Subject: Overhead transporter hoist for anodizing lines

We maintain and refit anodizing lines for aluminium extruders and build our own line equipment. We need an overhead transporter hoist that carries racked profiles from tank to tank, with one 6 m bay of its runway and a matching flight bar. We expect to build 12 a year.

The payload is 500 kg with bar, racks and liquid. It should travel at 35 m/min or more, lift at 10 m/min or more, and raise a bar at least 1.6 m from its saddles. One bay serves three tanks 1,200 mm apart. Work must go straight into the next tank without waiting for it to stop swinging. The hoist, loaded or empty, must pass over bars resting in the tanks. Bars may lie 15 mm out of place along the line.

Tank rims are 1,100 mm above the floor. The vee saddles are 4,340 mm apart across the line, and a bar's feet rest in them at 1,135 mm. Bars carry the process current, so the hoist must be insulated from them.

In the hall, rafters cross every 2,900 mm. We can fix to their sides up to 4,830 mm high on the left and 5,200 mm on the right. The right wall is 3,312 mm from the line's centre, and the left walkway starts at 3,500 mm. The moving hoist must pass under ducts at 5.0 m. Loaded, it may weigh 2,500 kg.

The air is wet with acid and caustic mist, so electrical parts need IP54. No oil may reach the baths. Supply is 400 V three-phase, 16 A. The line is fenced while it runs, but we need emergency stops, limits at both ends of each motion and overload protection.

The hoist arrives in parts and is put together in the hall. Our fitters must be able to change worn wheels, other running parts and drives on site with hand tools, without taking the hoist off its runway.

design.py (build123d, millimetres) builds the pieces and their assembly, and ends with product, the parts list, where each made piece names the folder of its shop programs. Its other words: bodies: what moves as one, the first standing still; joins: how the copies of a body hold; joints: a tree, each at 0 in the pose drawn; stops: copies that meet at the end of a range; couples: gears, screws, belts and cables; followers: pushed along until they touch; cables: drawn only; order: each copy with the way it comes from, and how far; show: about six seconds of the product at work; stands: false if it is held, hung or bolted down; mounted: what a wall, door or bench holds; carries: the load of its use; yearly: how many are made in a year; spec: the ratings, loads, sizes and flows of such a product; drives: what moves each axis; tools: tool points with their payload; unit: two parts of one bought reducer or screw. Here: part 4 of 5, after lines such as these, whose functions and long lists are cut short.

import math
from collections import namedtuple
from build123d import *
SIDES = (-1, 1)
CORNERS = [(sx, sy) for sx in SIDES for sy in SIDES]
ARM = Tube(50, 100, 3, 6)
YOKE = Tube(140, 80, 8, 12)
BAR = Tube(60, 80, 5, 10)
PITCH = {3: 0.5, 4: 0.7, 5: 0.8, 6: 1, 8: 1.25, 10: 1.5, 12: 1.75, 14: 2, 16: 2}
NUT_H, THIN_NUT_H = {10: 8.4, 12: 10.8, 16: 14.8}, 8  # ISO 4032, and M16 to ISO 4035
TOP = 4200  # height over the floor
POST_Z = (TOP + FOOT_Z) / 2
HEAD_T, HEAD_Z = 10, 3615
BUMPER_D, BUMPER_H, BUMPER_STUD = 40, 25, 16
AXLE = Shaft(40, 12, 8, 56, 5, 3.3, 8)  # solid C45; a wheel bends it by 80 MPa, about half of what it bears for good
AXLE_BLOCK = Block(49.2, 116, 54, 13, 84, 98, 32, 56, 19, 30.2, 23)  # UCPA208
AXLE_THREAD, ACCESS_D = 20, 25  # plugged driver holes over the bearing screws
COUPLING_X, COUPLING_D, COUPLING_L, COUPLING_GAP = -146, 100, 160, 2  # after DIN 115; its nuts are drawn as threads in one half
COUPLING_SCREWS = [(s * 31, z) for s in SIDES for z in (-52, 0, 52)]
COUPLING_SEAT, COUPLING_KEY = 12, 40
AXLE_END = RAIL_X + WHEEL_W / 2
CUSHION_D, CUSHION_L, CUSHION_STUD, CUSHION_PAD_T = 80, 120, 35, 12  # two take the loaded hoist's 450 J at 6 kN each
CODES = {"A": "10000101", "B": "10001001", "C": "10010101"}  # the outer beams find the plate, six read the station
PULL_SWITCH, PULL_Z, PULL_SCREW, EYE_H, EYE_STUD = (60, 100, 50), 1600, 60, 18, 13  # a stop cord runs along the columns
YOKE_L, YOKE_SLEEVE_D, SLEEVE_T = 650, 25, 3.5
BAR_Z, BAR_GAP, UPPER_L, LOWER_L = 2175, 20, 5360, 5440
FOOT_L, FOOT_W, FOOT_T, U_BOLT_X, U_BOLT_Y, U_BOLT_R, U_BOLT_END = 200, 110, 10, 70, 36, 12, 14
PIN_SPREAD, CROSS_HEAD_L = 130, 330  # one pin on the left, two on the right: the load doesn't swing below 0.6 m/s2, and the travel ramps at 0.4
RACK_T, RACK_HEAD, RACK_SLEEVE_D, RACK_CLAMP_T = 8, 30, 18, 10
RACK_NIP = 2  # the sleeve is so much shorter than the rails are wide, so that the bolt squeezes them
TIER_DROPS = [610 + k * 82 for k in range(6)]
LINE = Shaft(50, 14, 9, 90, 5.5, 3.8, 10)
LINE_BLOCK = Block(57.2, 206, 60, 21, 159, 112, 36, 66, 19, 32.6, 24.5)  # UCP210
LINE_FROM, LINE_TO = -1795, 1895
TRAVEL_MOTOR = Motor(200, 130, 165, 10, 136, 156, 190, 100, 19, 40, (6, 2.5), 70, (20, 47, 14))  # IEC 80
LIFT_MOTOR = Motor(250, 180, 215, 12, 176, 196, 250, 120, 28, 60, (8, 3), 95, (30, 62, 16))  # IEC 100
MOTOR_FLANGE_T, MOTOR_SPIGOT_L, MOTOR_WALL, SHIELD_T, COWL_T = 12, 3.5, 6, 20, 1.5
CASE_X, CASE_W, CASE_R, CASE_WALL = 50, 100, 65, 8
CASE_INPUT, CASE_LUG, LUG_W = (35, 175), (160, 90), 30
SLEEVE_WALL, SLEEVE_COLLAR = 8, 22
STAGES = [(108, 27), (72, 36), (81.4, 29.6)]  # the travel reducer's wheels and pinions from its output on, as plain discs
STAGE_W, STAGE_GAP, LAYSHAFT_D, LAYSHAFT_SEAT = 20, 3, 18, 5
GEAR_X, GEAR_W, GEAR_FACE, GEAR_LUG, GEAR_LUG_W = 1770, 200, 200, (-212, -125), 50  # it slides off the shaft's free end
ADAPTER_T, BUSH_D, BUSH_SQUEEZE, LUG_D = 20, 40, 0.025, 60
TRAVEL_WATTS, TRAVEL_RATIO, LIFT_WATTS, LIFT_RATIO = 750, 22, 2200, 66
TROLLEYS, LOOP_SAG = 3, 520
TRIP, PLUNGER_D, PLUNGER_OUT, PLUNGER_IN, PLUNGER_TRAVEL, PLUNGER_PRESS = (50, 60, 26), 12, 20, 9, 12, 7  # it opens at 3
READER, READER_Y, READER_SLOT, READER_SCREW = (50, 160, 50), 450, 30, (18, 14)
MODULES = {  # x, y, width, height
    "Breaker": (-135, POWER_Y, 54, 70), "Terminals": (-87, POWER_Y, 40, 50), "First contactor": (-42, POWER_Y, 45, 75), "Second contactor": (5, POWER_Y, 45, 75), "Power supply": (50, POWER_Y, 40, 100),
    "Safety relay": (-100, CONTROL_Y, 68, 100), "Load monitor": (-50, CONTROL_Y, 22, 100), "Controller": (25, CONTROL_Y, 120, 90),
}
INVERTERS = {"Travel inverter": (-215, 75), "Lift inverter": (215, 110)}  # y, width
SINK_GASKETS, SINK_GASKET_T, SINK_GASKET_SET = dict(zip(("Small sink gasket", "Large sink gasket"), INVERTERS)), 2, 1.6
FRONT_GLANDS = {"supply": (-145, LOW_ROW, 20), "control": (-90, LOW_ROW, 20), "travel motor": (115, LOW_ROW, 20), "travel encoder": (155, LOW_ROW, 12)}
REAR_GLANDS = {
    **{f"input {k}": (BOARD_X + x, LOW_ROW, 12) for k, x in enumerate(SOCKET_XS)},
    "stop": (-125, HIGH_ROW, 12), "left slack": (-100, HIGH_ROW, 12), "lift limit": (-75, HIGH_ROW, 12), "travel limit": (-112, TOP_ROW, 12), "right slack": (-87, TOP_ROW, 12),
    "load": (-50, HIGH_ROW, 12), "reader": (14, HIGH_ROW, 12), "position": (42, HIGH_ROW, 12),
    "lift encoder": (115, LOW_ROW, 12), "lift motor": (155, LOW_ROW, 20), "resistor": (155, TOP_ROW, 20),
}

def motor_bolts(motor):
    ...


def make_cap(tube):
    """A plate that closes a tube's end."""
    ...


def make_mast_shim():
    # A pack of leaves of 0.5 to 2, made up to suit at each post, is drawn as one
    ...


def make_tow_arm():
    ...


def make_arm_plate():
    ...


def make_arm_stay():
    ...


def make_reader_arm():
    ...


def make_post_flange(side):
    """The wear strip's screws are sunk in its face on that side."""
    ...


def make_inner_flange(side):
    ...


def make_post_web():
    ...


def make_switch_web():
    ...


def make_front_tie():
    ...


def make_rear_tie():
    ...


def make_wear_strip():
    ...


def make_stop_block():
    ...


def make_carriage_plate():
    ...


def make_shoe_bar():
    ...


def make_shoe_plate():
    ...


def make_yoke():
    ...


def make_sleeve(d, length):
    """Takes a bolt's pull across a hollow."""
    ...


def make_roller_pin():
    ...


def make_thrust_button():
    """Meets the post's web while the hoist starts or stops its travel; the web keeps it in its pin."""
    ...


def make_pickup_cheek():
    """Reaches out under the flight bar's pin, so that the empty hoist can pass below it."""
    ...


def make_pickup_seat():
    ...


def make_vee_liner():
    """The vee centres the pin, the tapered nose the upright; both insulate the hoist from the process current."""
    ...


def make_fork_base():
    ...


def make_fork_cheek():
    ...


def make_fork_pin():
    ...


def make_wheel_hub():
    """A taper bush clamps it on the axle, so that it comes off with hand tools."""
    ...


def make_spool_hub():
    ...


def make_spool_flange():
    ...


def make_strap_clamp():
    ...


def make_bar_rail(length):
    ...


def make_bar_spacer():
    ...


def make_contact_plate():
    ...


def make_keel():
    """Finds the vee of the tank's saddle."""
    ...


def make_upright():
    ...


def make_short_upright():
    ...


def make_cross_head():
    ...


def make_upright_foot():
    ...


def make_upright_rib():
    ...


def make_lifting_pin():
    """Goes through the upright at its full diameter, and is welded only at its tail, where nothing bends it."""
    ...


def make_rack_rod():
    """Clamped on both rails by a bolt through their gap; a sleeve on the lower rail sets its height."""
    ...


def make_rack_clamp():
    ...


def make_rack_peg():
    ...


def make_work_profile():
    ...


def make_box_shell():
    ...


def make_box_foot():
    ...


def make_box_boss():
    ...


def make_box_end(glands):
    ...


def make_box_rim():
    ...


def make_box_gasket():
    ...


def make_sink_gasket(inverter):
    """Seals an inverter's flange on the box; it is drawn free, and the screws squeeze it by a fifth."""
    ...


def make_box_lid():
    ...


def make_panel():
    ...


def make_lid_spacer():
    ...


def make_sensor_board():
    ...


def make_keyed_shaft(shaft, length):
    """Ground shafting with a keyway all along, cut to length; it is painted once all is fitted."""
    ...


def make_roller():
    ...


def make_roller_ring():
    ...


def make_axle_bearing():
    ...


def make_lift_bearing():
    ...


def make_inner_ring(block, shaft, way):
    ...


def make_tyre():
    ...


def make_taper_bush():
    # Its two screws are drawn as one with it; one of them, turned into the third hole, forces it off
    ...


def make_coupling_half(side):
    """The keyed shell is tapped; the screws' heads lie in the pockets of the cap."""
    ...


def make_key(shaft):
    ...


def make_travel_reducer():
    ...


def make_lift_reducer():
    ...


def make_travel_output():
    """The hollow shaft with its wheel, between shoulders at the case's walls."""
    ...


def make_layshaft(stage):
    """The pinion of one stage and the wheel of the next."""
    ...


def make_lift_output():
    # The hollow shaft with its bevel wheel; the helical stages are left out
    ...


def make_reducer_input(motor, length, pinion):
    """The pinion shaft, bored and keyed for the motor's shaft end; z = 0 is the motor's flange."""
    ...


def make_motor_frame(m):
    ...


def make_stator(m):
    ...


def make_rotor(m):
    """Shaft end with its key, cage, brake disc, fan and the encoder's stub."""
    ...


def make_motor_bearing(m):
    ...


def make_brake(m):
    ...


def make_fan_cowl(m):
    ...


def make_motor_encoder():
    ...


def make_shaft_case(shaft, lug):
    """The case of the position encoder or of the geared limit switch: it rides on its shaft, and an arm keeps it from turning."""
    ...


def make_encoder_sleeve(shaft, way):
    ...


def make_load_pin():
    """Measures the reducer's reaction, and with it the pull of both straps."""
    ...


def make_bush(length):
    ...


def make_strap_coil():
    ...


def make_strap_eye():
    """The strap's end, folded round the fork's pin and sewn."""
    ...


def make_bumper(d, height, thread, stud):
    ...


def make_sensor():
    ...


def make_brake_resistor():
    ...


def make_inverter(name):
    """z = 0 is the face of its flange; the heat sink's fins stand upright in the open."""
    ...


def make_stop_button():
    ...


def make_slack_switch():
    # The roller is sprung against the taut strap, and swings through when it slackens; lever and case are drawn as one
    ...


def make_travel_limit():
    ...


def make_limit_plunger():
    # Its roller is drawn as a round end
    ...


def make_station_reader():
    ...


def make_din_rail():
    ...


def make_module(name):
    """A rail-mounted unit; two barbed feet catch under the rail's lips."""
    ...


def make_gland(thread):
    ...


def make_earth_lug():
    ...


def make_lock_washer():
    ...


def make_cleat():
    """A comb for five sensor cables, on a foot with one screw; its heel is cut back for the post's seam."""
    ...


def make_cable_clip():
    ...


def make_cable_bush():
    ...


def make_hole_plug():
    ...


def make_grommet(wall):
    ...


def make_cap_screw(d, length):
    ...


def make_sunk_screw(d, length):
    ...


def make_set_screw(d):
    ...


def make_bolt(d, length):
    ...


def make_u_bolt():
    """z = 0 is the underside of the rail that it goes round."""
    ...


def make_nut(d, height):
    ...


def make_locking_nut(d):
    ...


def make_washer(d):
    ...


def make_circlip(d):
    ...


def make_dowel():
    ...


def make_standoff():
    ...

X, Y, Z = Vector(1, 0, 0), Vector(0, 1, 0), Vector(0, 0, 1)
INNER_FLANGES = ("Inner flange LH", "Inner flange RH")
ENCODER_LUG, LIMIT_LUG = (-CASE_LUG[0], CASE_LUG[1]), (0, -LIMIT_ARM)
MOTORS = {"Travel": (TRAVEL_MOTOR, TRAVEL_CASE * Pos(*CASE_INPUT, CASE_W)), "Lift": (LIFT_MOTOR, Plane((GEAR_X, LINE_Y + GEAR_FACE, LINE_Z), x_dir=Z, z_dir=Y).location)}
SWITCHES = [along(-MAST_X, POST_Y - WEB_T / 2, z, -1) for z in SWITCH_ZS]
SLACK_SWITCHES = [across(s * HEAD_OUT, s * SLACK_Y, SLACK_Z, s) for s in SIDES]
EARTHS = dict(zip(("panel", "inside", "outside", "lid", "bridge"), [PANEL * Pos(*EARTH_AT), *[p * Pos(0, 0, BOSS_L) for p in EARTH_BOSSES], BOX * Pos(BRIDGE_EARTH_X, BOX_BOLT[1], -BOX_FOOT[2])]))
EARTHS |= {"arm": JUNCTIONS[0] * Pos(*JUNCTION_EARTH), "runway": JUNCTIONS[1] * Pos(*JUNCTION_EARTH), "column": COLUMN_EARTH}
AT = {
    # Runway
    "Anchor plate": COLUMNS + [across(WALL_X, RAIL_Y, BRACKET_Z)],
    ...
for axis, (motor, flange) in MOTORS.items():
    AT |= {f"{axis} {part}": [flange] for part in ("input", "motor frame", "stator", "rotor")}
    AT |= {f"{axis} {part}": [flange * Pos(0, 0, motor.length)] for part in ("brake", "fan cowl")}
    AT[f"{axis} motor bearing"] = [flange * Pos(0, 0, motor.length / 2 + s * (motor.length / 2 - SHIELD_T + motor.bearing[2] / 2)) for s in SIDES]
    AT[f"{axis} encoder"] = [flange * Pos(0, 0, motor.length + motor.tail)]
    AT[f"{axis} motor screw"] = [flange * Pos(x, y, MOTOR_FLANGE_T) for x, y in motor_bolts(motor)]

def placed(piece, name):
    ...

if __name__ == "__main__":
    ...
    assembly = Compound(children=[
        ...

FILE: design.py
        *placed(make_tow_arm(), "Tow arm"),  # Tow arm
        *placed(make_arm_plate(), "Arm plate"),  # Arm plate
        *placed(make_arm_stay(), "Arm stay"),  # Arm stay
        *placed(make_grommet(ARM.wall), "Grommet"),  # Grommet
        *placed(make_reader_arm(), "Reader arm"),  # Reader arm
        *placed(make_post_web(), "Post web"),  # Post web
        *placed(make_switch_web(), "Switch web"),  # Switch web
        *placed(make_inner_flange(-1), "Inner flange LH"),  # Inner flange LH
        *placed(make_inner_flange(1), "Inner flange RH"),  # Inner flange RH
        *placed(make_post_flange(1), "Outer flange"),  # Outer flange
        *placed(make_front_tie(), "Front tie"),  # Front tie
        *placed(make_rear_tie(), "Rear tie"),  # Rear tie
        *placed(make_wear_strip(), "Wear strip"),  # Wear strip
        *placed(make_sunk_screw(5, 16), "Strip screw"),  # Strip screw
        *placed(make_mast_shim(), "Mast shim"),  # Mast shim
        *placed(make_dowel(), "Mast dowel"),  # Mast dowel
        *placed(make_washer(16), "Mast washer"),  # Mast washer
        *placed(make_bolt(16, 50), "Mast bolt"),  # Mast bolt
        *placed(make_locking_nut(16), "Mast nut"),  # Mast nut
        *placed(make_stop_block(), "Stop block"),  # Stop block
        *placed(make_bumper(BUMPER_D, BUMPER_H, 8, BUMPER_STUD), "Bumper"),  # Bumper
        *placed(make_cap_screw(10, 25), "Stop screw"),  # Stop screw
        *placed(make_keyed_shaft(AXLE, AXLE_END + COUPLING_X - COUPLING_GAP / 2), "Left axle"),  # Left axle
        *placed(make_keyed_shaft(AXLE, AXLE_END - COUPLING_X - COUPLING_GAP / 2), "Right axle"),  # Right axle
        *placed(make_axle_bearing(), "Axle bearing"),  # Axle bearing
        *placed(make_inner_ring(AXLE_BLOCK, AXLE, 1), "Axle bearing ring"),  # Axle bearing ring
        *placed(make_cap_screw(14, 20), "Axle bearing screw"),  # Axle bearing screw
        *placed(make_hole_plug(), "Hole plug"),  # Hole plug
        *placed(make_wheel_hub(), "Wheel hub"),  # Wheel hub
        *placed(make_tyre(), "Tyre"),  # Tyre
        *placed(make_key(AXLE), "Wheel key"),  # Wheel key
        *placed(make_taper_bush(), "Taper bush"),  # Taper bush
        *placed(make_coupling_half(1), "Coupling shell"),  # Coupling shell
        *placed(make_coupling_half(-1), "Coupling cap"),  # Coupling cap
        *placed(make_key(AXLE), "Coupling key"),  # Coupling key
        *placed(make_cap_screw(10, 30), "Coupling screw"),  # Coupling screw
        *placed(make_key(AXLE), "Drive key"),  # Drive key
        *placed(make_set_screw(AXLE.grub), "Axle set screw"),  # Axle set screw
        *placed(make_travel_reducer(), "Travel reducer"),  # Travel reducer
        *placed(make_travel_output(), "Travel output"),  # Travel output
        *placed(make_reducer_input(TRAVEL_MOTOR, ADAPTER_T + STAGE_GAP + STAGE_W, STAGES[-1][1]), "Travel input"),  # Travel input
        *placed(make_layshaft(0), "Slow layshaft"),  # Slow layshaft
        *placed(make_layshaft(1), "Fast layshaft"),  # Fast layshaft
        *placed(make_shaft_case(AXLE, ENCODER_LUG), "Position encoder"),  # Position encoder
        *placed(make_encoder_sleeve(AXLE, 1), "Encoder sleeve"),  # Encoder sleeve
        *placed(make_bush(LUG_W), "Torque bush"),  # Torque bush
        *placed(make_circlip(20), "Torque circlip"),  # Torque circlip
        *placed(make_keyed_shaft(LINE, LINE_TO - LINE_FROM), "Winch shaft"),  # Winch shaft
        *placed(make_lift_bearing(), "Lift bearing"),  # Lift bearing
        *placed(make_inner_ring(LINE_BLOCK, LINE, -1), "Lift bearing ring"),  # Lift bearing ring
        *placed(make_washer(16), "Lift bearing washer"),  # Lift bearing washer
        *placed(make_bolt(16, 45), "Lift bearing bolt"),  # Lift bearing bolt
        *placed(make_key(LINE), "Lift key"),  # Lift key
        *placed(make_set_screw(LINE.grub), "Lift set screw"),  # Lift set screw
        *placed(make_spool_hub(), "Spool hub"),  # Spool hub
        *placed(make_spool_flange(), "Spool flange"),  # Spool flange
        *placed(make_strap_clamp(), "Strap clamp"),  # Strap clamp
        *placed(make_sunk_screw(8, 25), "Clamp screw"),  # Clamp screw
        *placed(make_strap_coil(), "Strap coil"),  # Strap coil
        *placed(make_lift_reducer(), "Lift reducer"),  # Lift reducer
        *placed(make_lift_output(), "Lift output"),  # Lift output
        *placed(make_reducer_input(LIFT_MOTOR, GEAR_FACE - CASE_R, LIFT_MOTOR.shaft + 2 * SLEEVE_WALL), "Lift input"),  # Lift input
        *placed(make_bush(GEAR_LUG_W), "Arm bush"),  # Arm bush
        *placed(make_load_pin(), "Load pin"),  # Load pin
        *placed(make_shaft_case(LINE, LIMIT_LUG), "Lift limit"),  # Lift limit
        *placed(make_encoder_sleeve(LINE, -1), "Limit sleeve"),  # Limit sleeve
        *placed(make_motor_frame(TRAVEL_MOTOR), "Travel motor frame"),  # Travel motor frame
        *placed(make_stator(TRAVEL_MOTOR), "Travel stator"),  # Travel stator
        *placed(make_rotor(TRAVEL_MOTOR), "Travel rotor"),  # Travel rotor
        *placed(make_motor_bearing(TRAVEL_MOTOR), "Travel motor bearing"),  # Travel motor bearing
        *placed(make_brake(TRAVEL_MOTOR), "Travel brake"),  # Travel brake
        *placed(make_fan_cowl(TRAVEL_MOTOR), "Travel fan cowl"),  # Travel fan cowl
        *placed(make_motor_encoder(), "Travel encoder"),  # Travel encoder
        *placed(make_cap_screw(TRAVEL_MOTOR.bolt, 30), "Travel motor screw"),  # Travel motor screw
        *placed(make_motor_frame(LIFT_MOTOR), "Lift motor frame"),  # Lift motor frame
        *placed(make_stator(LIFT_MOTOR), "Lift stator"),  # Lift stator
        *placed(make_rotor(LIFT_MOTOR), "Lift rotor"),  # Lift rotor
        *placed(make_motor_bearing(LIFT_MOTOR), "Lift motor bearing"),  # Lift motor bearing
        *placed(make_brake(LIFT_MOTOR), "Lift brake"),  # Lift brake
        *placed(make_fan_cowl(LIFT_MOTOR), "Lift fan cowl"),  # Lift fan cowl
        *placed(make_motor_encoder(), "Lift encoder"),  # Lift encoder
        *placed(make_cap_screw(LIFT_MOTOR.bolt, 30), "Lift motor screw"),  # Lift motor screw
        *placed(make_carriage_plate(), "Carriage plate"),  # Carriage plate
        *placed(make_shoe_plate(), "Shoe plate"),  # Shoe plate
        *placed(make_shoe_bar(), "Shoe bar"),  # Shoe bar
        *placed(make_washer(10), "Shoe washer"),  # Shoe washer
        *placed(make_bolt(10, 30), "Shoe bolt"),  # Shoe bolt
        *placed(make_yoke(), "Yoke"),  # Yoke
        *placed(make_sleeve(YOKE_SLEEVE_D, YOKE.h), "Yoke sleeve"),  # Yoke sleeve
        *placed(make_cap(YOKE), "Yoke cap"),  # Yoke cap
        *placed(make_roller_pin(), "Roller pin"),  # Roller pin
        *placed(make_roller(), "Carriage roller"),  # Carriage roller
        *placed(make_roller_ring(), "Roller ring"),  # Roller ring
        *placed(make_circlip(25), "Roller circlip"),  # Roller circlip
        *placed(make_thrust_button(), "Thrust button"),  # Thrust button
        *placed(make_pickup_cheek(), "Pickup cheek"),  # Pickup cheek
        *placed(make_pickup_seat(), "Pickup seat"),  # Pickup seat
        *placed(make_vee_liner(), "Vee liner"),  # Vee liner
        *placed(make_washer(8), "Liner washer"),  # Liner washer
        *placed(make_cap_screw(8, 50), "Liner screw"),  # Liner screw
        *placed(make_fork_base(), "Fork base"),  # Fork base
        *placed(make_fork_cheek(), "Fork cheek"),  # Fork cheek
        *placed(make_fork_pin(), "Fork pin"),  # Fork pin
        *placed(make_circlip(20), "Fork circlip"),  # Fork circlip
        *placed(make_washer(16), "Trim washer"),  # Trim washer
        *placed(make_bolt(16, 140), "Trim bolt"),  # Trim bolt
        *placed(make_nut(16, NUT_H[16]), "Trim nut"),  # Trim nut
        *placed(make_nut(16, THIN_NUT_H), "Lock nut"),  # Lock nut
        *placed(make_strap_eye(), "Strap eye"),  # Strap eye
        *placed(make_bar_rail(UPPER_L), "Upper rail"),  # Upper rail
        *placed(make_bar_rail(LOWER_L), "Lower rail"),  # Lower rail
        *placed(make_bar_spacer(), "Bar spacer"),  # Bar spacer
        *placed(make_contact_plate(), "Contact plate"),  # Contact plate
        *placed(make_bolt(10, 100), "Contact bolt"),  # Contact bolt
        *placed(make_locking_nut(10), "Contact nut"),  # Contact nut
        *placed(make_keel(), "Keel"),  # Keel
        *placed(make_upright_foot(), "Upright foot"),  # Upright foot
        *placed(make_u_bolt(), "U-bolt"),  # U-bolt
        *placed(make_locking_nut(10), "U-bolt nut"),  # U-bolt nut
        *placed(make_upright(), "Upright"),  # Upright
        *placed(make_short_upright(), "Short upright"),  # Short upright
        *placed(make_cross_head(), "Cross head"),  # Cross head
        *placed(make_upright_rib(), "Upright rib"),  # Upright rib
        *placed(make_lifting_pin(), "Lifting pin"),  # Lifting pin
        *placed(make_rack_rod(), "Rack rod"),  # Rack rod
        *placed(make_sleeve(RACK_SLEEVE_D, BAR.w - RACK_NIP), "Rack sleeve"),  # Rack sleeve
        *placed(make_rack_clamp(), "Rack clamp"),  # Rack clamp
        *placed(make_rack_peg(), "Rack peg"),  # Rack peg
        *placed(make_work_profile(), "Work profile"),  # Work profile
        *placed(make_bolt(10, 80), "Rack bolt"),  # Rack bolt
        *placed(make_sensor(), "Lift switch"),  # Lift switch
        *placed(make_slack_switch(), "Slack switch"),  # Slack switch
        *placed(make_travel_limit(), "Travel limit"),  # Travel limit
        *placed(make_limit_plunger(), "Limit plunger"),  # Limit plunger
        *placed(make_cap_screw(5, 16), "Limit screw"),  # Limit screw
        *placed(make_sensor(), "Bar sensor"),  # Bar sensor
        *placed(make_sensor(), "Range sensor"),  # Range sensor
        *placed(make_stop_button(), "Stop button"),  # Stop button
        *placed(make_station_reader(), "Station reader"),  # Station reader
        *placed(make_cap_screw(5, 16), "Sensor screw"),  # Sensor screw

        *placed(make_cap_screw(4, 16), "Button screw"),  # Button screw
        *placed(make_cable_bush(), "Cable bush"),  # Cable bush
        *placed(make_cable_clip(), "Cable clip"),  # Cable clip
        *placed(make_cap_screw(5, 20), "Clip screw"),  # Clip screw
        *placed(make_cleat(), "Cable cleat"),  # Cable cleat
        *placed(make_cap_screw(5, 16), "Cleat screw"),  # Cleat screw
        *placed(make_box_shell(), "Box shell"),  # Box shell
        *placed(make_box_end(FRONT_GLANDS), "Box front"),  # Box front
        *placed(make_box_end(REAR_GLANDS), "Box back"),  # Box back
        *placed(make_box_rim(), "Box rim"),  # Box rim
        *placed(make_box_gasket(), "Box gasket"),  # Box gasket
        *placed(make_box_lid(), "Box lid"),  # Box lid
        *placed(make_cap_screw(5, 12), "Lid screw"),  # Lid screw
        *placed(make_gland(12), "Small gland"),  # Small gland
        *placed(make_gland(20), "Large gland"),  # Large gland
        *placed(make_lid_spacer(), "Lid spacer"),  # Lid spacer
        *placed(make_box_foot(), "Box foot"),  # Box foot
        *placed(make_cap_screw(5, 12), "Foot screw"),  # Foot screw
        *placed(make_box_boss(), "Box boss"),  # Box boss
        *placed(make_panel(), "Panel"),  # Panel
        *placed(make_cap_screw(4, 10), "Panel screw"),  # Panel screw
        *placed(make_din_rail(), "DIN rail"),  # DIN rail
        *placed(make_cap_screw(4, 8), "Rail screw"),  # Rail screw
        *placed(make_cap_screw(4, 8), "Earth screw"),  # Earth screw
        *placed(make_earth_lug(), "Earth lug"),  # Earth lug
        *placed(make_lock_washer(), "Lock washer"),  # Lock washer
        *placed(make_module("Breaker"), "Breaker"),  # Breaker
        *placed(make_module("Terminals"), "Terminals"),  # Terminals
        *placed(make_module("First contactor"), "First contactor"),  # First contactor
        *placed(make_module("Second contactor"), "Second contactor"),  # Second contactor
        *placed(make_module("Power supply"), "Power supply"),  # Power supply
        *placed(make_module("Safety relay"), "Safety relay"),  # Safety relay
        *placed(make_module("Load monitor"), "Load monitor"),  # Load monitor
        *placed(make_module("Controller"), "Controller"),  # Controller
        *placed(make_inverter("Travel inverter"), "Travel inverter"),  # Travel inverter
        *placed(make_inverter("Lift inverter"), "Lift inverter"),  # Lift inverter
        *placed(make_sink_gasket("Travel inverter"), "Small sink gasket"),  # Small sink gasket
        *placed(make_sink_gasket("Lift inverter"), "Large sink gasket"),  # Large sink gasket
        *placed(make_brake_resistor(), "Brake resistor"),  # Brake resistor
        *placed(make_cap_screw(4, 10), "Unit screw"),  # Unit screw
        *placed(make_standoff(), "Standoff"),  # Standoff
        *placed(make_sensor_board(), "Sensor board"),  # Sensor board
        *placed(make_cap_screw(3, 6), "Board screw"),  # Board screw
    ])


# Materials, finishes and bought parts

YELLOW, BLUE, GREY = "#f2d006 paint", "#27507c paint", "#8d989c paint"
S235, S355, INOX, ALU, ALU_PLATE = "mild steel S235", "structural steel S355", "stainless steel 316", "aluminium 6061-T6", "aluminium 5052-H32"
MADE = [
    (S355, BLUE, ["Left bracket", "Right bracket", "Short bracket", "Column", "Feed column", "Left hanger", "Right hanger", "Portal tie", "Runway flange", "Runway foot", "Runway web", "End stop"]),
    (S235, BLUE, ["Anchor plate", "Column cap", "Runway cap", "Stop cap", "Limit cam", "Rail seat", "Cushion pad", "Saddle plate", *[f"Code plate {station}" for station in CODES]]),
    (S355, YELLOW, ["Front girder", "Rear girder", "Cross beam", "Spool beam", "Outrigger", "Torque beam", "Post web", "Switch web", *INNER_FLANGES, "Outer flange", "Front tie", "Rear tie"]),
    (S355, YELLOW, ["Carriage plate", "Shoe plate", "Shoe bar", "Yoke", "Yoke sleeve", "Pickup cheek", "Head plate", "Gusset", "Spool hub"]),
    (S235, YELLOW, ["Girder cap", "Corner plate", "Roller shelf", "Keeper", "Stub", "Bearer post", "Bearer", "Rung", "Ladder rail", "Tube cap", "Drip pan", "Torque lug"]),
    (S235, YELLOW, ["Pedestal", "Bearing pad", "Arm post", "Tow arm", "Arm plate", "Arm stay", "Junction plate", "Reader arm", "Stop block", "Spool flange", "Yoke cap"]),
    (S235, YELLOW, ["Box shell", "Box front", "Box back", "Box rim", "Box lid", "Box foot", "Box boss", "Buffer pad"]),
    (S235, "zinc steel", ["Panel"]),
    ("steel C45", YELLOW, ["Wheel hub"]),
    (INOX, "stainless steel", ["Side pin", "Torque pin", "Mast shim", "Wear strip", "Strap clamp", "Pickup seat", "Fork base", "Fork cheek", "Fork pin"]),
    (INOX, YELLOW, ["Roller pin"]),
    ("HDPE", "white plastic", ["Thrust button"]),
    ("HDPE", "black plastic", ["Vee liner"]),
    (ALU, "aluminium", ["Upper rail", "Lower rail", "Bar spacer", "Upright", "Short upright", "Cross head", "Lifting pin"]),
    (ALU_PLATE, "aluminium", ["Contact plate", "Keel", "Upright foot", "Upright rib"]),
    ("titanium grade 2", "titanium", ["Rack rod", "Rack peg", "Rack sleeve", "Rack clamp"]),
    ("foam", "black rubber", ["Box gasket"]),  # closed-cell EPDM, drawn free; the lid squeezes it by a third
    ("rubber EPDM", "black rubber", list(SINK_GASKETS)),
    ("FR4", "green plastic", ["Sensor board"]),
    (S235, YELLOW, ["Oil pan", "Travel pan", "Pan strap"]),
]
# Fasteners are stainless A4-80. Set screws, and screws in turning parts, bearing blocks and the masts, go in with thread locker.
STANDARD = {
    "ISO4762 M3x6": ["Board screw"], "ISO4762 M4x8": ["Rail screw", "Earth screw"], "ISO4762 M4x10": ["Unit screw", "Panel screw"], "ISO4762 M4x16": ["Button screw"],
    "ISO4762 M5x12": ["Lid screw", "Foot screw"], "ISO4762 M5x16": ["Junction screw", "Sensor screw", "Limit screw", "Switch screw", "Cleat screw"], "ISO4762 M5x20": ["Clip screw"],
    "ISO4762 M8x10": ["Track screw"], "ISO4762 M8x16": ["Buffer screw"], "ISO4762 M8x50": ["Liner screw"], "ISO4762 M10x25": ["Stop screw"], "ISO4762 M10x30": ["Coupling screw", "Travel motor screw"],
    "ISO4762 M10x60": ["Saddle screw"], "ISO4762 M12x30": ["Lift motor screw"], "ISO4762 M14x20": ["Axle bearing screw"], "ISO10642 M5x16": ["Strip screw"], "ISO10642 M8x25": ["Clamp screw"],
    "ISO4017 M10x25": ["Rail bolt"], "ISO4017 M10x30": ["Shoe bolt"], "ISO4017 M10x55": ["Track stop"], "ISO4017 M10x80": ["Rack bolt"], "ISO4017 M10x100": ["Contact bolt"],
    "ISO4017 M12x90": ["Keeper bolt"], "ISO4017 M16x45": ["Lift bearing bolt"], "ISO4017 M16x50": ["Mast bolt"], "ISO4017 M16x140": ["Trim bolt"],
    "ISO4032 M16": ["Trim nut"], "ISO4035 M16": ["Lock nut"], "ISO7040 M10": ["Track nut", "Contact nut", "U-bolt nut"], "ISO7040 M12": ["Keeper nut"], "ISO7040 M16": ["Mast nut"],
    "ISO7089 M8": ["Liner washer"], "ISO7089 M10": ["Rail washer", "Shoe washer"], "ISO7089 M12": ["Keeper washer"], "ISO7089 M16": ["Mast washer", "Trim washer", "Lift bearing washer"],
    "ISO4026 M8x8": ["Axle set screw"], "ISO4026 M10x10": ["Lift set screw"],
    "ISO2338 10x24": ["Mast dowel"], "STANDOFF M3x12": ["Standoff"],
}


def bought(name, finish, material, grams, *threads, **more):
    return {"bought": name, "finish": finish, "material": material, "grams": grams, **({"threads": list(threads)} if threads else {}), **more}


def thread(d, start, way, length, male=False, pitch=None):
    return {"male": male, "d": d, "pitch": pitch or PITCH[d], "from": list(start), "to": list(Vector(start) + way * length)}


def grub_thread(shaft, z, way, outside):
    return thread(shaft.grub, (0, way * outside / 2, z), Y * -way, (outside - shaft.d) / 2)


UCPA, UCP = "pillow block bearing UCPA208, sealed", "pillow block bearing UCP210, sealed"
TRAVEL_GEAR = f"parallel-shaft helical reducer {TRAVEL_RATIO}:1, 200 Nm, hollow shaft 40"
LIFT_GEAR = f"helical-bevel reducer {LIFT_RATIO}:1, 1500 Nm, hollow shaft 50"
SHAFT_ENCODER = "absolute multiturn encoder 24 V, hollow shaft 40, IP65"
LIFT_LIMIT = "geared cam limit switch, hollow shaft 50, two pairs of positive-opening contacts, 24 V, IP66"
TRAVEL_LIMIT = "roller plunger limit switch, two positive-opening contacts, 24 V, IP67"
GUIDE_ROLLER = "guide roller 80x30 for 1.8 kN, urethane on sealed stainless ball bearings, bore 25"
CONTACTOR = bought("contactor 400 V 9 A, coil 24 V, with mirror contact", "light grey plastic", "PA6 V0", 300)
AXLE_KEY = bought("parallel key DIN 6885 A 12x8x56", "steel", "steel C45", 40)
CLIP_20 = bought("circlip DIN 471 20x1.2", "stainless steel", "stainless spring steel 301", 2, flexible=True)
UNITS = {
    "Festoon track": bought("festoon C-track 40x40x2.5, 6 m", "#8c3524 paint", "steel", 15500),
    "Track sleeve": bought("spacer sleeve 11x18x35", "stainless steel", INOX, 45),
    "Trolley": bought("festoon cable trolley for C-track 40, saddle 125, with clamps for cables and tow cord", "dark grey plastic", "PA6", 800),
    "Cable saddle": bought("festoon end saddle 125 with clamps for cables and tow cord", "dark grey plastic", "PA6", 650),
    "Junction box": bought("junction box IP66 160x120x80 with terminals and glands, 400 V 16 A", "light grey plastic", "PC V0", 600),
    "Work profile": bought("extruded profile 40x25x2, the work that is anodized", "aluminium", "aluminium 6063-T6", 1900, prop=True),
    "Grommet": bought("rubber grommet for a hole of 22", "black rubber", "rubber EPDM", 3),
    "Feed grommet": bought("rubber grommet for a hole of 22 in a wall of 5", "black rubber", "rubber EPDM", 3),
    "Cord eye": bought("eye bolt DIN 580 M8", "stainless steel", INOX, 60, thread(8, (0, 0, 0), -Z, EYE_STUD, male=True)),
    "U-bolt": bought("square U-bolt M10, 62 inside", "stainless steel", INOX, 170, *[thread(10, (0, s * U_BOLT_Y, BAR.h + FOOT_T + U_BOLT_END), -Z, 30, male=True) for s in SIDES]),
    "Left axle": bought("keyed shaft 40 h6, keyway DIN 6885, 1933 long", YELLOW, "steel C45", 18200),
    "Right axle": bought("keyed shaft 40 h6, keyway DIN 6885, 2225 long", YELLOW, "steel C45", 20900),
    "Winch shaft": bought("keyed shaft 50 h6, keyway DIN 6885, 3690 long", YELLOW, "steel C45", 54700),
    "Side roller": bought(GUIDE_ROLLER, "#5c3d1a plastic", "TPU", 350), "Carriage roller": bought(GUIDE_ROLLER, "#5c3d1a plastic", "TPU", 350),
    "Roller ring": bought(GUIDE_ROLLER, "stainless steel", "stainless steel 420", 130),
    "Buffer": bought("rubber block buffer 110x50x30 on a steel foot", "black rubber", "rubber CR", 450),  # foot and rubber are drawn as one
    "Cushion": bought("cellular crane buffer 80x120 with stud M12", "black rubber", "TPU", 450, thread(12, (0, 0, 0), -Z, CUSHION_STUD, male=True)),
    "Shim pack": bought("shim washers 13x37, four of 0.5", "stainless steel", "stainless steel 304", 15),  # drawn as one
    "Hole plug": bought("blanking plug for a hole of 25", "black plastic", "LDPE", 2),
    "Bumper": bought("rubber stop buffer 40x25 with stud M8", "black rubber", "rubber CR", 60, thread(8, (0, 0, 0), -Z, BUMPER_STUD, male=True)),
    "Axle bearing": bought(UCPA, YELLOW, "cast iron", 1500, *[thread(14, (s * AXLE_BLOCK.bolts / 2, AXLE_BLOCK.height, 0), -Y, AXLE_THREAD) for s in SIDES]),
    "Axle bearing ring": bought(UCPA, "steel", "bearing steel 100Cr6", 400, grub_thread(AXLE, AXLE_BLOCK.grub_z, -1, AXLE_BLOCK.inner_d)),
    "Lift bearing": bought(UCP, YELLOW, "cast iron", 2200),
    "Lift bearing ring": bought(UCP, "steel", "bearing steel 100Cr6", 500, grub_thread(LINE, LINE_BLOCK.grub_z, 1, LINE_BLOCK.inner_d)),
    "Tyre": bought("urethane tread 200x60, bore 170, for bonding", "#5c3d1a plastic", "TPU", 1500),
    "Taper bush": bought("taper bush 2517, bore 40, keyway DIN 6885, with its screws", YELLOW, "cast iron", 1250),
    "Wheel key": AXLE_KEY, "Coupling key": AXLE_KEY, "Drive key": AXLE_KEY,
    "Lift key": bought("parallel key DIN 6885 A 14x9x90", "steel", "steel C45", 86),
    "Coupling shell": bought("clamp coupling DIN 115, bore 40, keyed half", YELLOW, "cast iron", 2900, *[thread(10, (COUPLING_GAP / 2, y, z), X, 1.5 * COUPLING_SEAT - COUPLING_GAP / 2) for y, z in COUPLING_SCREWS]),
    "Coupling cap": bought("clamp coupling DIN 115, bore 40, plain half", YELLOW, "cast iron", 2700),
    "Travel reducer": bought(TRAVEL_GEAR, GREY, "cast iron", 13000, *[thread(TRAVEL_MOTOR.bolt, (CASE_INPUT[0] + x, CASE_INPUT[1] + y, CASE_W), -Z, ADAPTER_T) for x, y in motor_bolts(TRAVEL_MOTOR)]),
    "Travel output": bought(TRAVEL_GEAR, "steel", "steel", 2600, grub_thread(AXLE, CASE_W + SLEEVE_COLLAR / 2, -1, AXLE.d + 2 * SLEEVE_WALL)),
    "Travel input": bought(TRAVEL_GEAR, "steel", "steel", 200),
    "Slow layshaft": bought(TRAVEL_GEAR, "steel", "steel", 800),
    "Fast layshaft": bought(TRAVEL_GEAR, "steel", "steel", 1050),
    "Lift reducer": bought(LIFT_GEAR, YELLOW, "cast iron", 44000, *[thread(LIFT_MOTOR.bolt, (GEAR_FACE, y, z), -X, ADAPTER_T) for y, z in motor_bolts(LIFT_MOTOR)]),
    "Lift output": bought(LIFT_GEAR, "steel", "steel", 9500, grub_thread(LINE, (GEAR_W + SLEEVE_COLLAR) / 2, 1, LINE.d + 2 * SLEEVE_WALL)),
    "Lift input": bought(LIFT_GEAR, "steel", "steel", 1300),
    "Position encoder": bought(SHAFT_ENCODER, GREY, "aluminium", 1700),
    "Encoder sleeve": bought(SHAFT_ENCODER, "stainless steel", "stainless steel 304", 900, grub_thread(AXLE, CASE_W + SLEEVE_COLLAR / 2, -1, AXLE.d + 2 * SLEEVE_WALL)),
    "Torque bush": bought("rubber torque-arm bush 20x40x30", "black rubber", "rubber NBR", 90),
    "Arm bush": bought("rubber torque-arm bush 20x40x50", "black rubber", "rubber NBR", 150),
    "Torque circlip": CLIP_20, "Fork circlip": CLIP_20,
    "Roller circlip": bought("circlip DIN 471 25x1.2", "stainless steel", "stainless spring steel 301", 3, flexible=True),
    "Strap coil": bought("polyester lifting webbing 50x4, 70 kN, 4 m", "black fabric", "fabric", 600),
    "Strap eye": bought("sewn eye of polyester lifting webbing 50x4", "black fabric", "fabric", 70),
    "Lift switch": bought("inductive proximity sensor 40x40, 24 V, reach 20, IP67", "black plastic", "PBT-GF30", 130),
    "Lift limit": bought(LIFT_LIMIT, YELLOW, "aluminium", 2000),
    "Limit sleeve": bought(LIFT_LIMIT, "stainless steel", "stainless steel 304", 1200, grub_thread(LINE, CASE_W + SLEEVE_COLLAR / 2, 1, LINE.d + 2 * SLEEVE_WALL)),
    "Travel limit": bought(TRAVEL_LIMIT, "black plastic", "PBT-GF30", 120, *[thread(5, (TRIP[0] / 2, s * READER_SCREW[0], 0), -X, 12) for s in SIDES]),
    "Limit plunger": bought(TRAVEL_LIMIT, "stainless steel", INOX, 20),
    "Slack switch": bought("slack-strap switch with sprung roller lever, two positive-opening contacts, 24 V, IP67", "black plastic", "PBT-GF30", 220),
    "Load pin": bought("load-measuring pin 20, 10 kN, 24 V, IP67", "stainless steel", "stainless steel 420", 230),
    "Main switch": bought("main switch for a padlock, three poles, 400 V 25 A, IP66", "light grey plastic", "PC V0", 550),
    "Pull switch": bought("rope-pull emergency stop switch with button, two channels, 24 V, IP67", "red plastic", "PC V0", 450),
    "Bar sensor": bought("optical distance sensor 24 V, 2.5 m, IP65", "black plastic", "PBT-GF30", 130),
    "Range sensor": bought("optical anti-collision sensor 24 V, 10 m, IP65", "black plastic", "PBT-GF30", 130),
    "Stop button": bought("emergency stop button in a box, two channels, 24 V, IP65", "red plastic", "PC V0", 200),
    "Station reader": bought("fork light barrier sensor with eight beams, 24 V, IP65", "black plastic", "aluminium", 500, *[thread(5, (READER[0] / 2, s * READER_SCREW[0], READER_SCREW[1]), -X, 12) for s in SIDES]),
    "Small gland": bought("cable gland M12x1.5, IP68", "light grey plastic", "PA6", 5, thread(12, (0, 0, 0), -Z, 8, male=True, pitch=1.5)),
    "Large gland": bought("cable gland M20x1.5, IP68", "light grey plastic", "PA6", 11, thread(20, (0, 0, 0), -Z, 8, male=True, pitch=1.5)),
    "Cable cleat": bought("cable clamp for five cables of 5", "black plastic", "PA6", 15),
    "Cable clip": bought("cable clamp for five cables of 6 to 10", "black plastic", "PA6", 12),
    "Cable bush": bought("rubber grommet sleeve for a hole of 11", "black rubber", "rubber EPDM", 1),
    "Lid spacer": bought("spacer sleeve 5.3x8x4", "stainless steel", "stainless steel 304", 1),
    "Earth lug": bought("ring cable lug M4, 2.5 to 6 mm2, angled", "tin", "copper", 1.5),
    "Lock washer": bought("toothed lock washer DIN 6798 A 4.3", "zinc steel", "spring steel", 0.2),
    "DIN rail": bought("top-hat rail 35x7.5", "zinc steel", "steel", 120),
    "Breaker": bought("circuit breaker, three poles, 400 V 16 A", "light grey plastic", "PA6 V0", 350),
    "Terminals": bought("terminal block set with earth terminal, 400 V 24 A", "grey plastic", "PA6 V0", 120),
    "Power supply": bought("power supply 400 V to 24 V 5 A, 120 W", "grey plastic", "PC V0", 600),
    "First contactor": CONTACTOR, "Second contactor": CONTACTOR,
    "Safety relay": bought("configurable safety relay 24 V, ten inputs of two channels", "red plastic", "PA6 V0", 400),
    "Load monitor": bought("overload relay for a load pin, 24 V, two contacts", "grey plastic", "PA6 V0", 150),
    "Controller": bought("PLC 24 V with field bus, 16 inputs and encoder port", "dark grey plastic", "PC V0", 450),
    "Travel inverter": bought("push-through inverter 400 V 0.75 kW 2.3 A, heat sink and flange IP65, with safe torque off, DC link terminals and brake output", "dark grey paint", "aluminium", 1700),
    "Lift inverter": bought("push-through inverter 400 V 3 kW 7.3 A, heat sink and flange IP65, with safe torque off, DC link terminals, chopper and brake output", "dark grey paint", "aluminium", 2600),
    "Brake resistor": bought("braking resistor 100 ohm 300 W with thermal cut-out, IP65", "aluminium", "aluminium", 1100),
}
MOTOR_PARTS = {  # finish, material, grams in the travel and in the lift motor
    "motor frame": (YELLOW, "aluminium", 3600, 7500), "stator": ("copper", "steel", 4800, 11500), "rotor": ("steel", "steel", 3200, 8500),
    "motor bearing": ("steel", "bearing steel 100Cr6", 105, 200), "brake": ("blackened steel", "steel", 2400, 5500),
    "fan cowl": (YELLOW, "steel", 700, 1100), "encoder": ("black plastic", "aluminium", 300, 300),
}
MOTOR_NAMES = {"Travel": "brake motor IEC 80 B5, 400 V 0.75 kW, brake 10 Nm, encoder 1000, all IP55", "Lift": "brake motor IEC 100 B5, 400 V 2.2 kW, brake 28 Nm, encoder 1000, all IP55"}
PIECES = {name: {"folder": name.lower().replace(" ", "_"), "material": material, "finish": finish} for material, finish, names in MADE for name in names}
PIECES["Stop cap"]["folder"] = PIECES["Runway cap"]["folder"]
PIECES |= {name: {"bought": size, "finish": "stainless steel", "material": INOX} for size, names in STANDARD.items() for name in names} | UNITS
PIECES |= {f"{axis} {part}": bought(name, finish, material, grams[k]) for k, (axis, name) in enumerate(MOTOR_NAMES.items()) for part, (finish, material, *grams) in MOTOR_PARTS.items()}


# Copies by name and place


def place_of(copy):
    name, _, number = copy.rpartition("-")
    return AT[name][int(number) - 1]


def every(*names, x=0, y=0, above=-math.inf, below=math.inf):
    """The copies of these pieces, or those of them on one side or between two heights."""
    copies = [f"{name}-{k + 1}" for name in names for k in range(len(AT[name]))]
    return [c for c in copies if (p := place_of(c).position).X * x >= 0 and p.Y * y >= 0 and above < p.Z < below]


def listed(what):
    return every(what) if isinstance(what, str) else what


def join(what, others, how="weld"):
    """Each copy to the nearest of the others."""
    return [[a, min(listed(others), key=lambda b: (place_of(a).position - place_of(b).position).length), how] for a in listed(what)]


def body_name(copy):
    return copy.lower().replace("-", " ")


def earth_copies(point):
    return [f"{name}-{list(EARTHS).index(point) + 1}" for name in ("Lock washer", "Earth lug", "Earth screw")]


def motor_copies(axis):
    return every(*[f"{axis} {part}" for part in MOTOR_PARTS])


GIRDERS, WEBS = every("Front girder", "Rear girder"), every("Post web", "Switch web")
BRACKETS = every("Left bracket", "Right bracket", "Short bracket")
HANGERS = every("Left hanger", "Right hanger")
CODE_PLATES = every(*[f"Code plate {station}" for station in CODES])
END_BEAMS, HEAD_BEAMS = every("Cross beam")[::4], every("Cross beam")[1::2]
ROLLERS = every("Side roller", "Carriage roller")
AXLES = every("Left axle", "Right axle")
UPRIGHTS = every("Upright", "Short upright")
*WALL_BOSSES, LID_BOSS = every("Box boss")

BODIES = {
    "runway": every("Anchor plate", "Column", "Portal tie", "Rail seat", "Rail washer", "Rail bolt", "Runway flange", "Runway foot", "Runway web", "End stop", "Cushion pad", "Cushion")
    + every("Feed column", "Column cap", "Runway cap", "Stop cap", "Limit cam", "Main switch", "Pull switch", "Switch screw", "Cord eye", "Feed grommet") + earth_copies("runway") + earth_copies("column")
    + BRACKETS + HANGERS + CODE_PLATES + every("Festoon track", "Track screw", "Track sleeve", "Track stop", "Track nut", "Saddle plate") + every("Cable saddle", "Saddle screw", "Junction plate", "Junction box", "Junction screw", y=1),
    "lift": every("Carriage plate", "Shoe plate", "Shoe bar", "Shoe washer", "Shoe bolt", "Yoke", "Yoke sleeve", "Yoke cap", "Roller pin", "Roller ring", "Roller circlip", "Thrust button", "Pickup cheek", "Pickup seat", "Vee liner", "Liner washer", "Liner screw",
                  "Fork base", "Fork cheek", "Fork pin", "Fork circlip", "Trim washer", "Trim bolt", "Trim nut", "Lock nut", "Strap eye", "Upper rail", "Lower rail", "Bar spacer",
                  "Contact plate", "Contact bolt", "Contact nut", "Keel", "Upright foot", "U-bolt", "U-bolt nut", "Upright", "Short upright", "Cross head", "Upright rib",
                  "Lifting pin", "Rack rod", "Rack peg", "Rack sleeve", "Rack clamp", "Rack bolt", "Work profile", below=HEAD_Z),
    "lift shaft": every("Winch shaft", "Limit sleeve", "Lift bearing ring", "Lift key", "Lift set screw", "Spool hub", "Spool flange", "Strap clamp", "Clamp screw", "Strap coil", "Lift output"),
    **{name: every("Left axle", "Right axle", "Axle bearing ring", "Wheel hub", "Tyre", "Wheel key", "Taper bush", "Coupling shell", "Coupling cap", "Coupling key",
                   "Coupling screw", "Drive key", "Axle set screw", "Travel output", "Encoder sleeve", y=s) for s, name in zip(SIDES, ("front axle", "rear axle"))},
    **{f"{axis.lower()} rotor": every(f"{axis} rotor", f"{axis} input") for axis in MOTORS},
    **{body_name(copy): [copy] for copy in every("Trolley") + ROLLERS},
    "slow layshaft": every("Slow layshaft"),
    "fast layshaft": every("Fast layshaft"),
    "limit plunger": every("Limit plunger"),
}
BODIES["bridge"] = [copy for copy in every(*AT) if not any(copy in copies for copies in BODIES.values())]
TROLLEY_BODIES = [f"trolley {k + 1}" for k in range(TROLLEYS)]

# Steel is MAG welded and every seam is closed; stainless steel and aluminium are TIG welded.
# The four long seams of a rail or post run all along, in pairs against each other; it is then flame-straightened to 1 in 3000.
JOINS = [
    *join(every("Runway flange", "Runway foot"), "Runway web"), *join(CODE_PLATES, "Runway foot"), *join("Limit cam", "Runway web"),
    *join("Rail seat", BRACKETS), *join("Cushion pad", "End stop"), *join(HANGERS, BRACKETS), *join(HANGERS, "Portal tie"),
    *join("Column cap", every("Column", "Feed column")), *join(every("Runway cap")[:8], BRACKETS), *join("Stop cap", "End stop"),
    *[[cap, HANGERS[k // 2], "weld"] for k, cap in enumerate(every("Runway cap")[8:])], *join("Feed grommet", ["Left bracket-3"], "snap"),
    *join(every("Column", "Feed column", "Right bracket"), "Anchor plate"), *join("Left bracket", every("Column", "Feed column")), *join("End stop", HANGERS), *join(["Saddle plate-1", "Junction plate-2"], BRACKETS),
    *join("Cross beam", "Front girder"), *join("Cross beam", "Rear girder"), *join(every("Girder cap", "Corner plate", "Stub", "Bearer post", "Buffer pad"), GIRDERS),
    *join("Corner plate", "Girder cap"), *join("Roller shelf", "Corner plate"), *join("Hole plug", "Cross beam", "snap"),
    *join(every("Head plate", "Outrigger"), HEAD_BEAMS), *join("Gusset", "Head plate"), *join(every("Gusset", "Reader arm"), END_BEAMS), *join("Gusset", "Spool beam"),
    *join(every("Bearer post", "Rung"), "Bearer"), *join("Rung", "Ladder rail"), *join("Rung", "Drip pan"),
    *join(every("Tube cap")[:2], "Stub"), *join(every("Tube cap")[2:], every("Bearer", "Ladder rail")),
    *join("Torque beam", "Spool beam"), *join("Torque beam", END_BEAMS), *join("Torque lug", "Torque beam"), *join("Torque pin", every("Cross beam", "Spool beam")),
    *join("Pedestal", HEAD_BEAMS + every("Spool beam")), *join("Pedestal", "Bearing pad"), *join("Oil pan", "Spool beam"), *join("Oil pan", "Torque beam"),
    *join("Pan strap", "Travel pan"), ["Pan strap-1", "Front girder-1", "weld"], ["Pan strap-2", "Cross beam-3", "weld"],
    *join(every("Arm post", "Arm stay"), "Gusset"), *join(["Arm post-1", "Arm plate-1", "Arm stay-1", "Junction plate-1"], "Tow arm"), *join("Grommet", every("Tow arm", "Arm post"), "snap"),
    *join(every(*INNER_FLANGES, "Outer flange"), WEBS), *join(every(*INNER_FLANGES), every("Front tie", "Rear tie")),
    *join("Mast dowel", "Head plate", "press"),  # m6 in H7 is drawn at nominal size
    *join("Tyre", "Wheel hub", "glue"), *join("Wheel hub", "Taper bush", "press"), *[[bush, axle, "press"] for bush, axle in zip(every("Taper bush"), AXLES)],  # wedged in by the bush's screws
    # The keyways run through, so each key is bedded in retaining compound and can't walk out of its hub
    *[[key, axle, "glue"] for key, axle in zip(every("Wheel key"), AXLES)], *join("Lift key", "Winch shaft", "glue"),
    *join(every("Coupling key")[::2], "Left axle", "glue"), *join(every("Coupling key")[1::2] + ["Drive key-1"], "Right axle", "glue"),
    *join("Coupling shell", "Left axle", "clamp"), *join("Coupling shell", "Right axle", "clamp"),
    *join("Torque bush", every("Travel reducer", "Position encoder", "Lift limit"), "press"), *join("Arm bush", "Lift reducer", "press"),
    *join("Torque bush", "Torque pin", "press"), *join("Arm bush", "Load pin", "press"),
    *join("Torque circlip", "Torque pin", "snap"), *join("Fork circlip", every("Fork pin", "Load pin"), "snap"), *join("Roller circlip", "Roller pin", "snap"),
    *join("Spool flange", "Spool hub"), *join("Strap eye", "Fork pin", "tie"),  # a sewn loop round the pin, which the strap's pull keeps upright
    *join("Yoke", "Carriage plate"), *join("Shoe bar", "Shoe plate"), *join(every("Yoke cap", "Yoke sleeve", "Pickup cheek"), "Yoke"), *join("Roller pin", "Shoe plate"),
    *join("Thrust button", "Roller pin", "press"), *join("Pickup cheek", "Pickup seat"), *join("Fork cheek", "Fork base"),
    *join(every("Bar spacer", "Keel"), "Lower rail"), *join("Bar spacer", "Upper rail"), *join(UPRIGHTS + every("Upright rib"), "Upright foot"),
    *join(every("Upright rib", "Cross head"), UPRIGHTS), *join("Lifting pin", every("Upright", "Cross head")), *join("Lifting pin", "Vee liner", "rests"),
    *join("Rack peg", "Rack rod"), *[[b, a, how] for a, b, how in join("Rack peg", "Work profile", "rests")],  # the wires that tie the work on for its current are left off
    *join(every("Box front", "Box back", "Box rim"), "Box shell"), *join(every("Box front", "Box back"), "Box rim"),
    *join(every("Box foot") + WALL_BOSSES, "Box shell"), *join([LID_BOSS], "Box lid"),
    *join(["Cable bush-1"], every(*INNER_FLANGES), "press"), *join(["Cable bush-2"], "Rear tie", "press"),
    *join("Standoff", "Panel", "press"), *join(every(*MODULES), "DIN rail", "snap"),
]


# Order of assembly


def put(what, way=Z, travel=200):
    return {"put": listed(what), "from": list(way), "travel": travel}


def thread_in(what, *moves):
    """In by several straight moves, listed from its place outward."""
    return {"put": listed(what), "path": [list(move) for move in moves]}


def axially(what, travel=60, way=1):
    """Each copy comes along its own z; those that come the same way share a step."""
    ways = {}
    for copy in listed(what):
        ways.setdefault(tuple(round(way * v) for v in place_of(copy).z_axis.direction), []).append(copy)
    return [put(copies, direction, travel) for direction, copies in ways.items()]


def roller_copies(roller):
    return [roller, f"Roller ring-{ROLLERS.index(roller) + 1}"]


def motor_screws(axis):
    """In from the side between the fins, then into the flange."""
    flange = MOTORS[axis][1]
    return [thread_in([copy], flange.z_axis.direction * 35, place_of(copy).position - (flange * Pos(0, 0, MOTOR_FLANGE_T)).position) for copy in every(f"{axis} motor screw")]


def aside(name, steps, *moves):
    """A group that is built on the bench and then brought in."""
    return [{"group": name, "steps": steps}, thread_in([f"@{name}"], *moves)]


HAND, END = {-1: "left", 1: "right"}, {-1: "front", 1: "rear"}


def runway_steps():
    steps = [put("Anchor plate"), put(every("Column", "Feed column")), put("Column cap"), put(BRACKETS), put("Rail seat"), put(HANGERS, -Y), *axially("Runway cap"), put("Portal tie"), put("Saddle plate", -Z), put(["Junction plate-2"], -Y)]
    for s in SIDES:
        rail = [put(every("Runway foot", x=s)), put(every("Runway web", x=s)), *([put(CODE_PLATES)] if s < 0 else []), put(every("Runway flange", x=s)), *([put("Limit cam", X)] if s < 0 else [])]
        steps += aside(f"{HAND[s]} rail", rail, Z * 20, X * -s * 300, Z * -3900)
    return [*steps, put("Rail washer", -Z), put("Rail bolt", -Z)]


def bridge_steps():
    return [
        put("Front girder"), put("Cross beam", Y), put("Rear girder", Y), *axially("Girder cap"), put("Head plate", -Z), put("Gusset", -Z, 600), put("Spool beam"),
        put("Corner plate", -Z), put("Roller shelf", -Z), *axially("Buffer pad"), put("Outrigger"), put("Torque beam"), put("Oil pan"), put("Pan strap", -Z), put("Travel pan", -Z), put("Torque lug"), *axially("Torque pin", 100), put("Pedestal"), put("Bearing pad"),
        put("Stub"), put("Bearer post", -Z), put("Bearer", -Z), *[put(every(name, x=s), X * -s, 450) for name in ("Rung", "Ladder rail", "Drip pan") for s in SIDES], *axially("Tube cap"),
        put("Arm post", -Y), put("Tow arm", -Y), put("Arm stay", -Y, 80), put("Arm plate", -X), put(["Junction plate-1"], Y), put("Reader arm", -Z),
    ]


def mast_steps():
    steps = []
    for s in SIDES:
        frame = [put(every("Front tie", "Rear tie", y=s)), *[put(every(*names, y=s), Y * s) for names in (INNER_FLANGES, ["Post web", "Switch web"], ["Outer flange"], ["Wear strip"])]]
        frame += axially(every("Strip screw", y=s))
        frame += [put(every("Stop block", y=s, above=POST_Z), Y * s), put(every("Stop screw", y=s, above=POST_Z), Y * -s), put(every("Bumper", y=s, above=POST_Z), -Z, 20)]
        steps += aside(f"{END[s]} mast frame", frame, Z * -700)
    return [*steps, put("Mast shim", -Z, 450), *axially("Mast dowel", way=-1), *axially("Mast washer"), *axially("Mast bolt"), *axially("Mast nut", 40)]


def axle_steps():
    # Pillow blocks are shimmed into line on the welded frame, here and on the winch; those shims are left off
    blocks = lambda on_right: [[a, b] for a, b in zip(every("Axle bearing"), every("Axle bearing ring")) if (place_of(a).position.X > 1) == on_right]
    gearmotor = [put(every("Travel reducer", "Travel output", "Slow layshaft", "Fast layshaft", "Travel input")), put(["Torque bush-1"], -X), put(motor_copies("Travel"), X), *motor_screws("Travel")]
    steps = [put(block, -Z) for block in blocks(False)] + aside("travel gearmotor", gearmotor, X * 60, Z * 400)
    steps += aside("axle encoder", [put(every("Position encoder", "Encoder sleeve")), put(["Torque bush-2"], -X)], X * 60, Z * 400)
    steps += axially(every("Torque circlip")[:2], 20)
    steps += [put("Left axle", -X, 2300), put(["Right axle-2"], X, 2300), *aside("driven axle", [put(["Right axle-1"]), put("Drive key", Y)], X * 2300)]
    steps += [put(block, X, 850) for block in blocks(True)]
    steps += [put("Axle bearing screw"), put("Coupling key", Y, 60), thread_in("Coupling shell", Y * 25, Z * -150), thread_in("Coupling cap", Y * -20, Z * -150), thread_in("Coupling screw", Y * -70, Z * -150)]
    for sx, sy in CORNERS:
        steps += [put(every("Wheel key", x=sx, y=sy), Y, 25)]
        steps += aside(f"{END[sy]} {HAND[sx]} wheel", [put(every("Wheel hub", x=sx, y=sy)), put(every("Taper bush", x=sx, y=sy), X * sx), put(every("Tyre", x=sx, y=sy), X * sx)], X * sx * 150)
    steps += [put("Axle set screw", -Z, 40), put("Hole plug"), put("Shim pack", -Z), put("Side pin", -Z)]
    steps += [*[put(roller_copies(copy), -Z) for copy in every("Side roller")], put("Keeper", -Z), put("Keeper bolt", -Z)]
    steps += [thread_in(every(name, x=s), Z * 40, X * -s * 200, Z * -300) for name in ("Keeper washer", "Keeper nut") for s in SIDES]
    return [*steps, *axially("Buffer"), *axially("Buffer screw")]


def winch_steps():
    # Each strap's tail goes under its clamp before the screws do; here the whole strap comes last
    block = lambda k, way: put([f"Lift bearing-{k}", f"Lift bearing ring-{k}"], way, 650)
    gearmotor = [put(every("Lift reducer", "Lift output", "Lift input")), put("Arm bush", X), put(motor_copies("Lift"), Y), *motor_screws("Lift")]
    shaft = [put("Winch shaft"), block(2, -X), block(3, X), put(every("Lift key")[:2], Y)]
    for s in SIDES:
        inner, outer = every("Spool flange", x=s)
        spool = [put(every("Spool hub", x=s)), put([inner], -X), put([outer], X), put(every("Strap clamp", x=s), -Y), put(every("Clamp screw", x=s), -Y)]
        shaft += aside(f"{HAND[s]} spool", spool, X * s * 550)
    shaft += [block(1, -X), block(4, X), put(["Lift key-3"], Y), *aside("lift gearmotor", gearmotor, X * 300), put(every("Lift set screw")[:-1], Z, 60)]
    steps = [*aside("winch", shaft, Z * 400), put("Lift bearing washer"), put("Lift bearing bolt")]
    steps += aside("lift limit", [put(every("Lift limit", "Limit sleeve")), put(["Torque bush-3"], X)], X * -150, Z * 400)
    steps += [put(every("Lift set screw")[-1:], Z, 60), put(["Torque circlip-3"], -X, 20), put("Load pin", X, 130)]
    return [*steps, *axially(every("Fork circlip", above=TOP), 40), {"put": every("Strap coil"), "in_place": "wound"}]


def carriage_steps():
    steps = []
    for s in SIDES:
        own = lambda name: every(name, x=s)
        fork = [put(own("Fork base")), put(own("Fork cheek"))]
        carriage = [
            put(own("Yoke")), put(own("Yoke sleeve")), *axially(own("Yoke cap")), put(own("Pickup cheek"), -Z), put(own("Carriage plate"), X * s), put(own("Pickup seat"), X * s),
            put(own("Vee liner")), put(own("Liner washer")), put(own("Liner screw")), put(own("Trim washer"), -Z), put(own("Trim bolt"), -Z), put(own("Trim nut")), put(own("Lock nut")),
            *aside(f"{HAND[s]} fork", fork, Z * 100), put(own("Strap eye")), put(own("Fork pin")[:1], X * -s), *axially(own("Fork circlip")[:2], 20),
        ]
        steps += aside(f"{HAND[s]} carriage", carriage, Z * -1450)
    for sx, sy in CORNERS:
        own = lambda name: every(name, x=sx, y=sy)
        shoe = [put(own("Shoe plate")), put(own("Shoe bar"), Y * -sy), put(own("Roller pin"), Y * -sy), *[put(roller_copies(copy), Y * -sy) for copy in own("Carriage roller")]]
        steps += aside(f"{END[sy]} {HAND[sx]} shoe", [*shoe, put(own("Roller circlip"), Y * -sy), put(own("Thrust button"), Y * -sy)], Y * sy * 150)
    steps += [*axially("Shoe washer"), *axially("Shoe bolt")]
    lower = lambda name, s: every(name, y=s, below=POST_Z)
    for s in SIDES:
        for block, bumper in zip(lower("Stop block", s), lower("Bumper", s)):
            steps += aside(block.lower(), [put([block]), put([bumper])], Z * -150)
        steps += [put(lower("Stop screw", s), Y * -s, 80)]
    return steps


def earth_steps(point):
    return [step for copy in earth_copies(point) for step in axially([copy])]


def electric_steps():
    panel = [put("Panel"), put("Standoff", -Z), put("DIN rail"), put("Rail screw"), *earth_steps("panel"), put("Sensor board"), put("Board screw"), put(every(*MODULES))]
    box = [put("Box shell"), *axially(WALL_BOSSES), put("Box foot", -Z), put("Box front", -Y), put("Box back", Y), put("Box rim"), *earth_steps("inside"), *earth_steps("outside")]
    box += [*axially("Large gland"), *axially("Small gland"), put("Brake resistor", X), put(every("Unit screw")[-2:], X)]
    lid = [put("Box lid"), put([LID_BOSS], -Z), *earth_steps("lid")]
    slack = every("Sensor screw")[2 * len(SWITCHES):][:2 * len(SLACK_SWITCHES)]
    return [
        *aside("control box", box, Z * 300), put("Foot screw", Z, 250), *earth_steps("bridge"), *aside("panel", panel, Z * 250), put("Panel screw", Z, 250),
        thread_in(every(*SINK_GASKETS), X * 20, Z * 300), thread_in(every(*INVERTERS), X * 140, Z * 300), put(every("Unit screw")[:-2], X), put("Box gasket"), put("Lid spacer"), *aside("lid", lid, Z * 200), put("Lid screw"),
        put(every("Grommet")[:2], -Z, 30), *[thread_in([copy], X * 20, Z * 200) for copy in every("Grommet")[2:]], *axially("Cable bush", 40),
        *earth_steps("arm"), *axially(every("Lift switch", "Slack switch", "Bar sensor", "Range sensor", "Stop button")), put("Station reader", -X), *axially([copy for copy in every("Sensor screw", "Button screw") if copy not in slack]),
        *[thread_in([copy for copy in slack if copy in every("Sensor screw", x=s)], X * s * 25, Y * s * 100, Z * -700) for s in SIDES],
        *axially("Cable cleat", 130), *axially("Cleat screw", 130), put("Cable clip"), put("Clip screw"),
    ]


def flight_bar_steps():
    bar = [put("Lower rail"), put("Bar spacer"), put("Keel", -Z), put("U-bolt"), put("Upper rail"), put("Contact plate"), put("Contact bolt", -Y), put("Contact nut", Y)]
    for s in SIDES:
        upright = [put(copies) for name in ("Upright foot", "Upright", "Short upright", "Upright rib", "Cross head") if (copies := every(name, x=s))]
        bar += aside(f"{HAND[s]} upright", [*upright, put(every("Lifting pin", x=s), X * -s)], Z * 100)
    bar += [put("U-bolt nut", Z, 60), put("Rack sleeve", -Y)]
    for k, rod in enumerate(every("Rack rod")):
        pegs = every("Rack peg")[k * len(TIER_DROPS):][:len(TIER_DROPS)]
        bar += aside(f"rack {k + 1}", [put([rod]), put(pegs, Y)], Y * -200)
    bar += [put("Rack clamp", Y), put("Rack bolt", -Y)]
    return [*aside("flight bar", bar, Z * 55, Y * -PIN_SPREAD, Z * -950), thread_in("Work profile", Z * 35, Y * 100)]
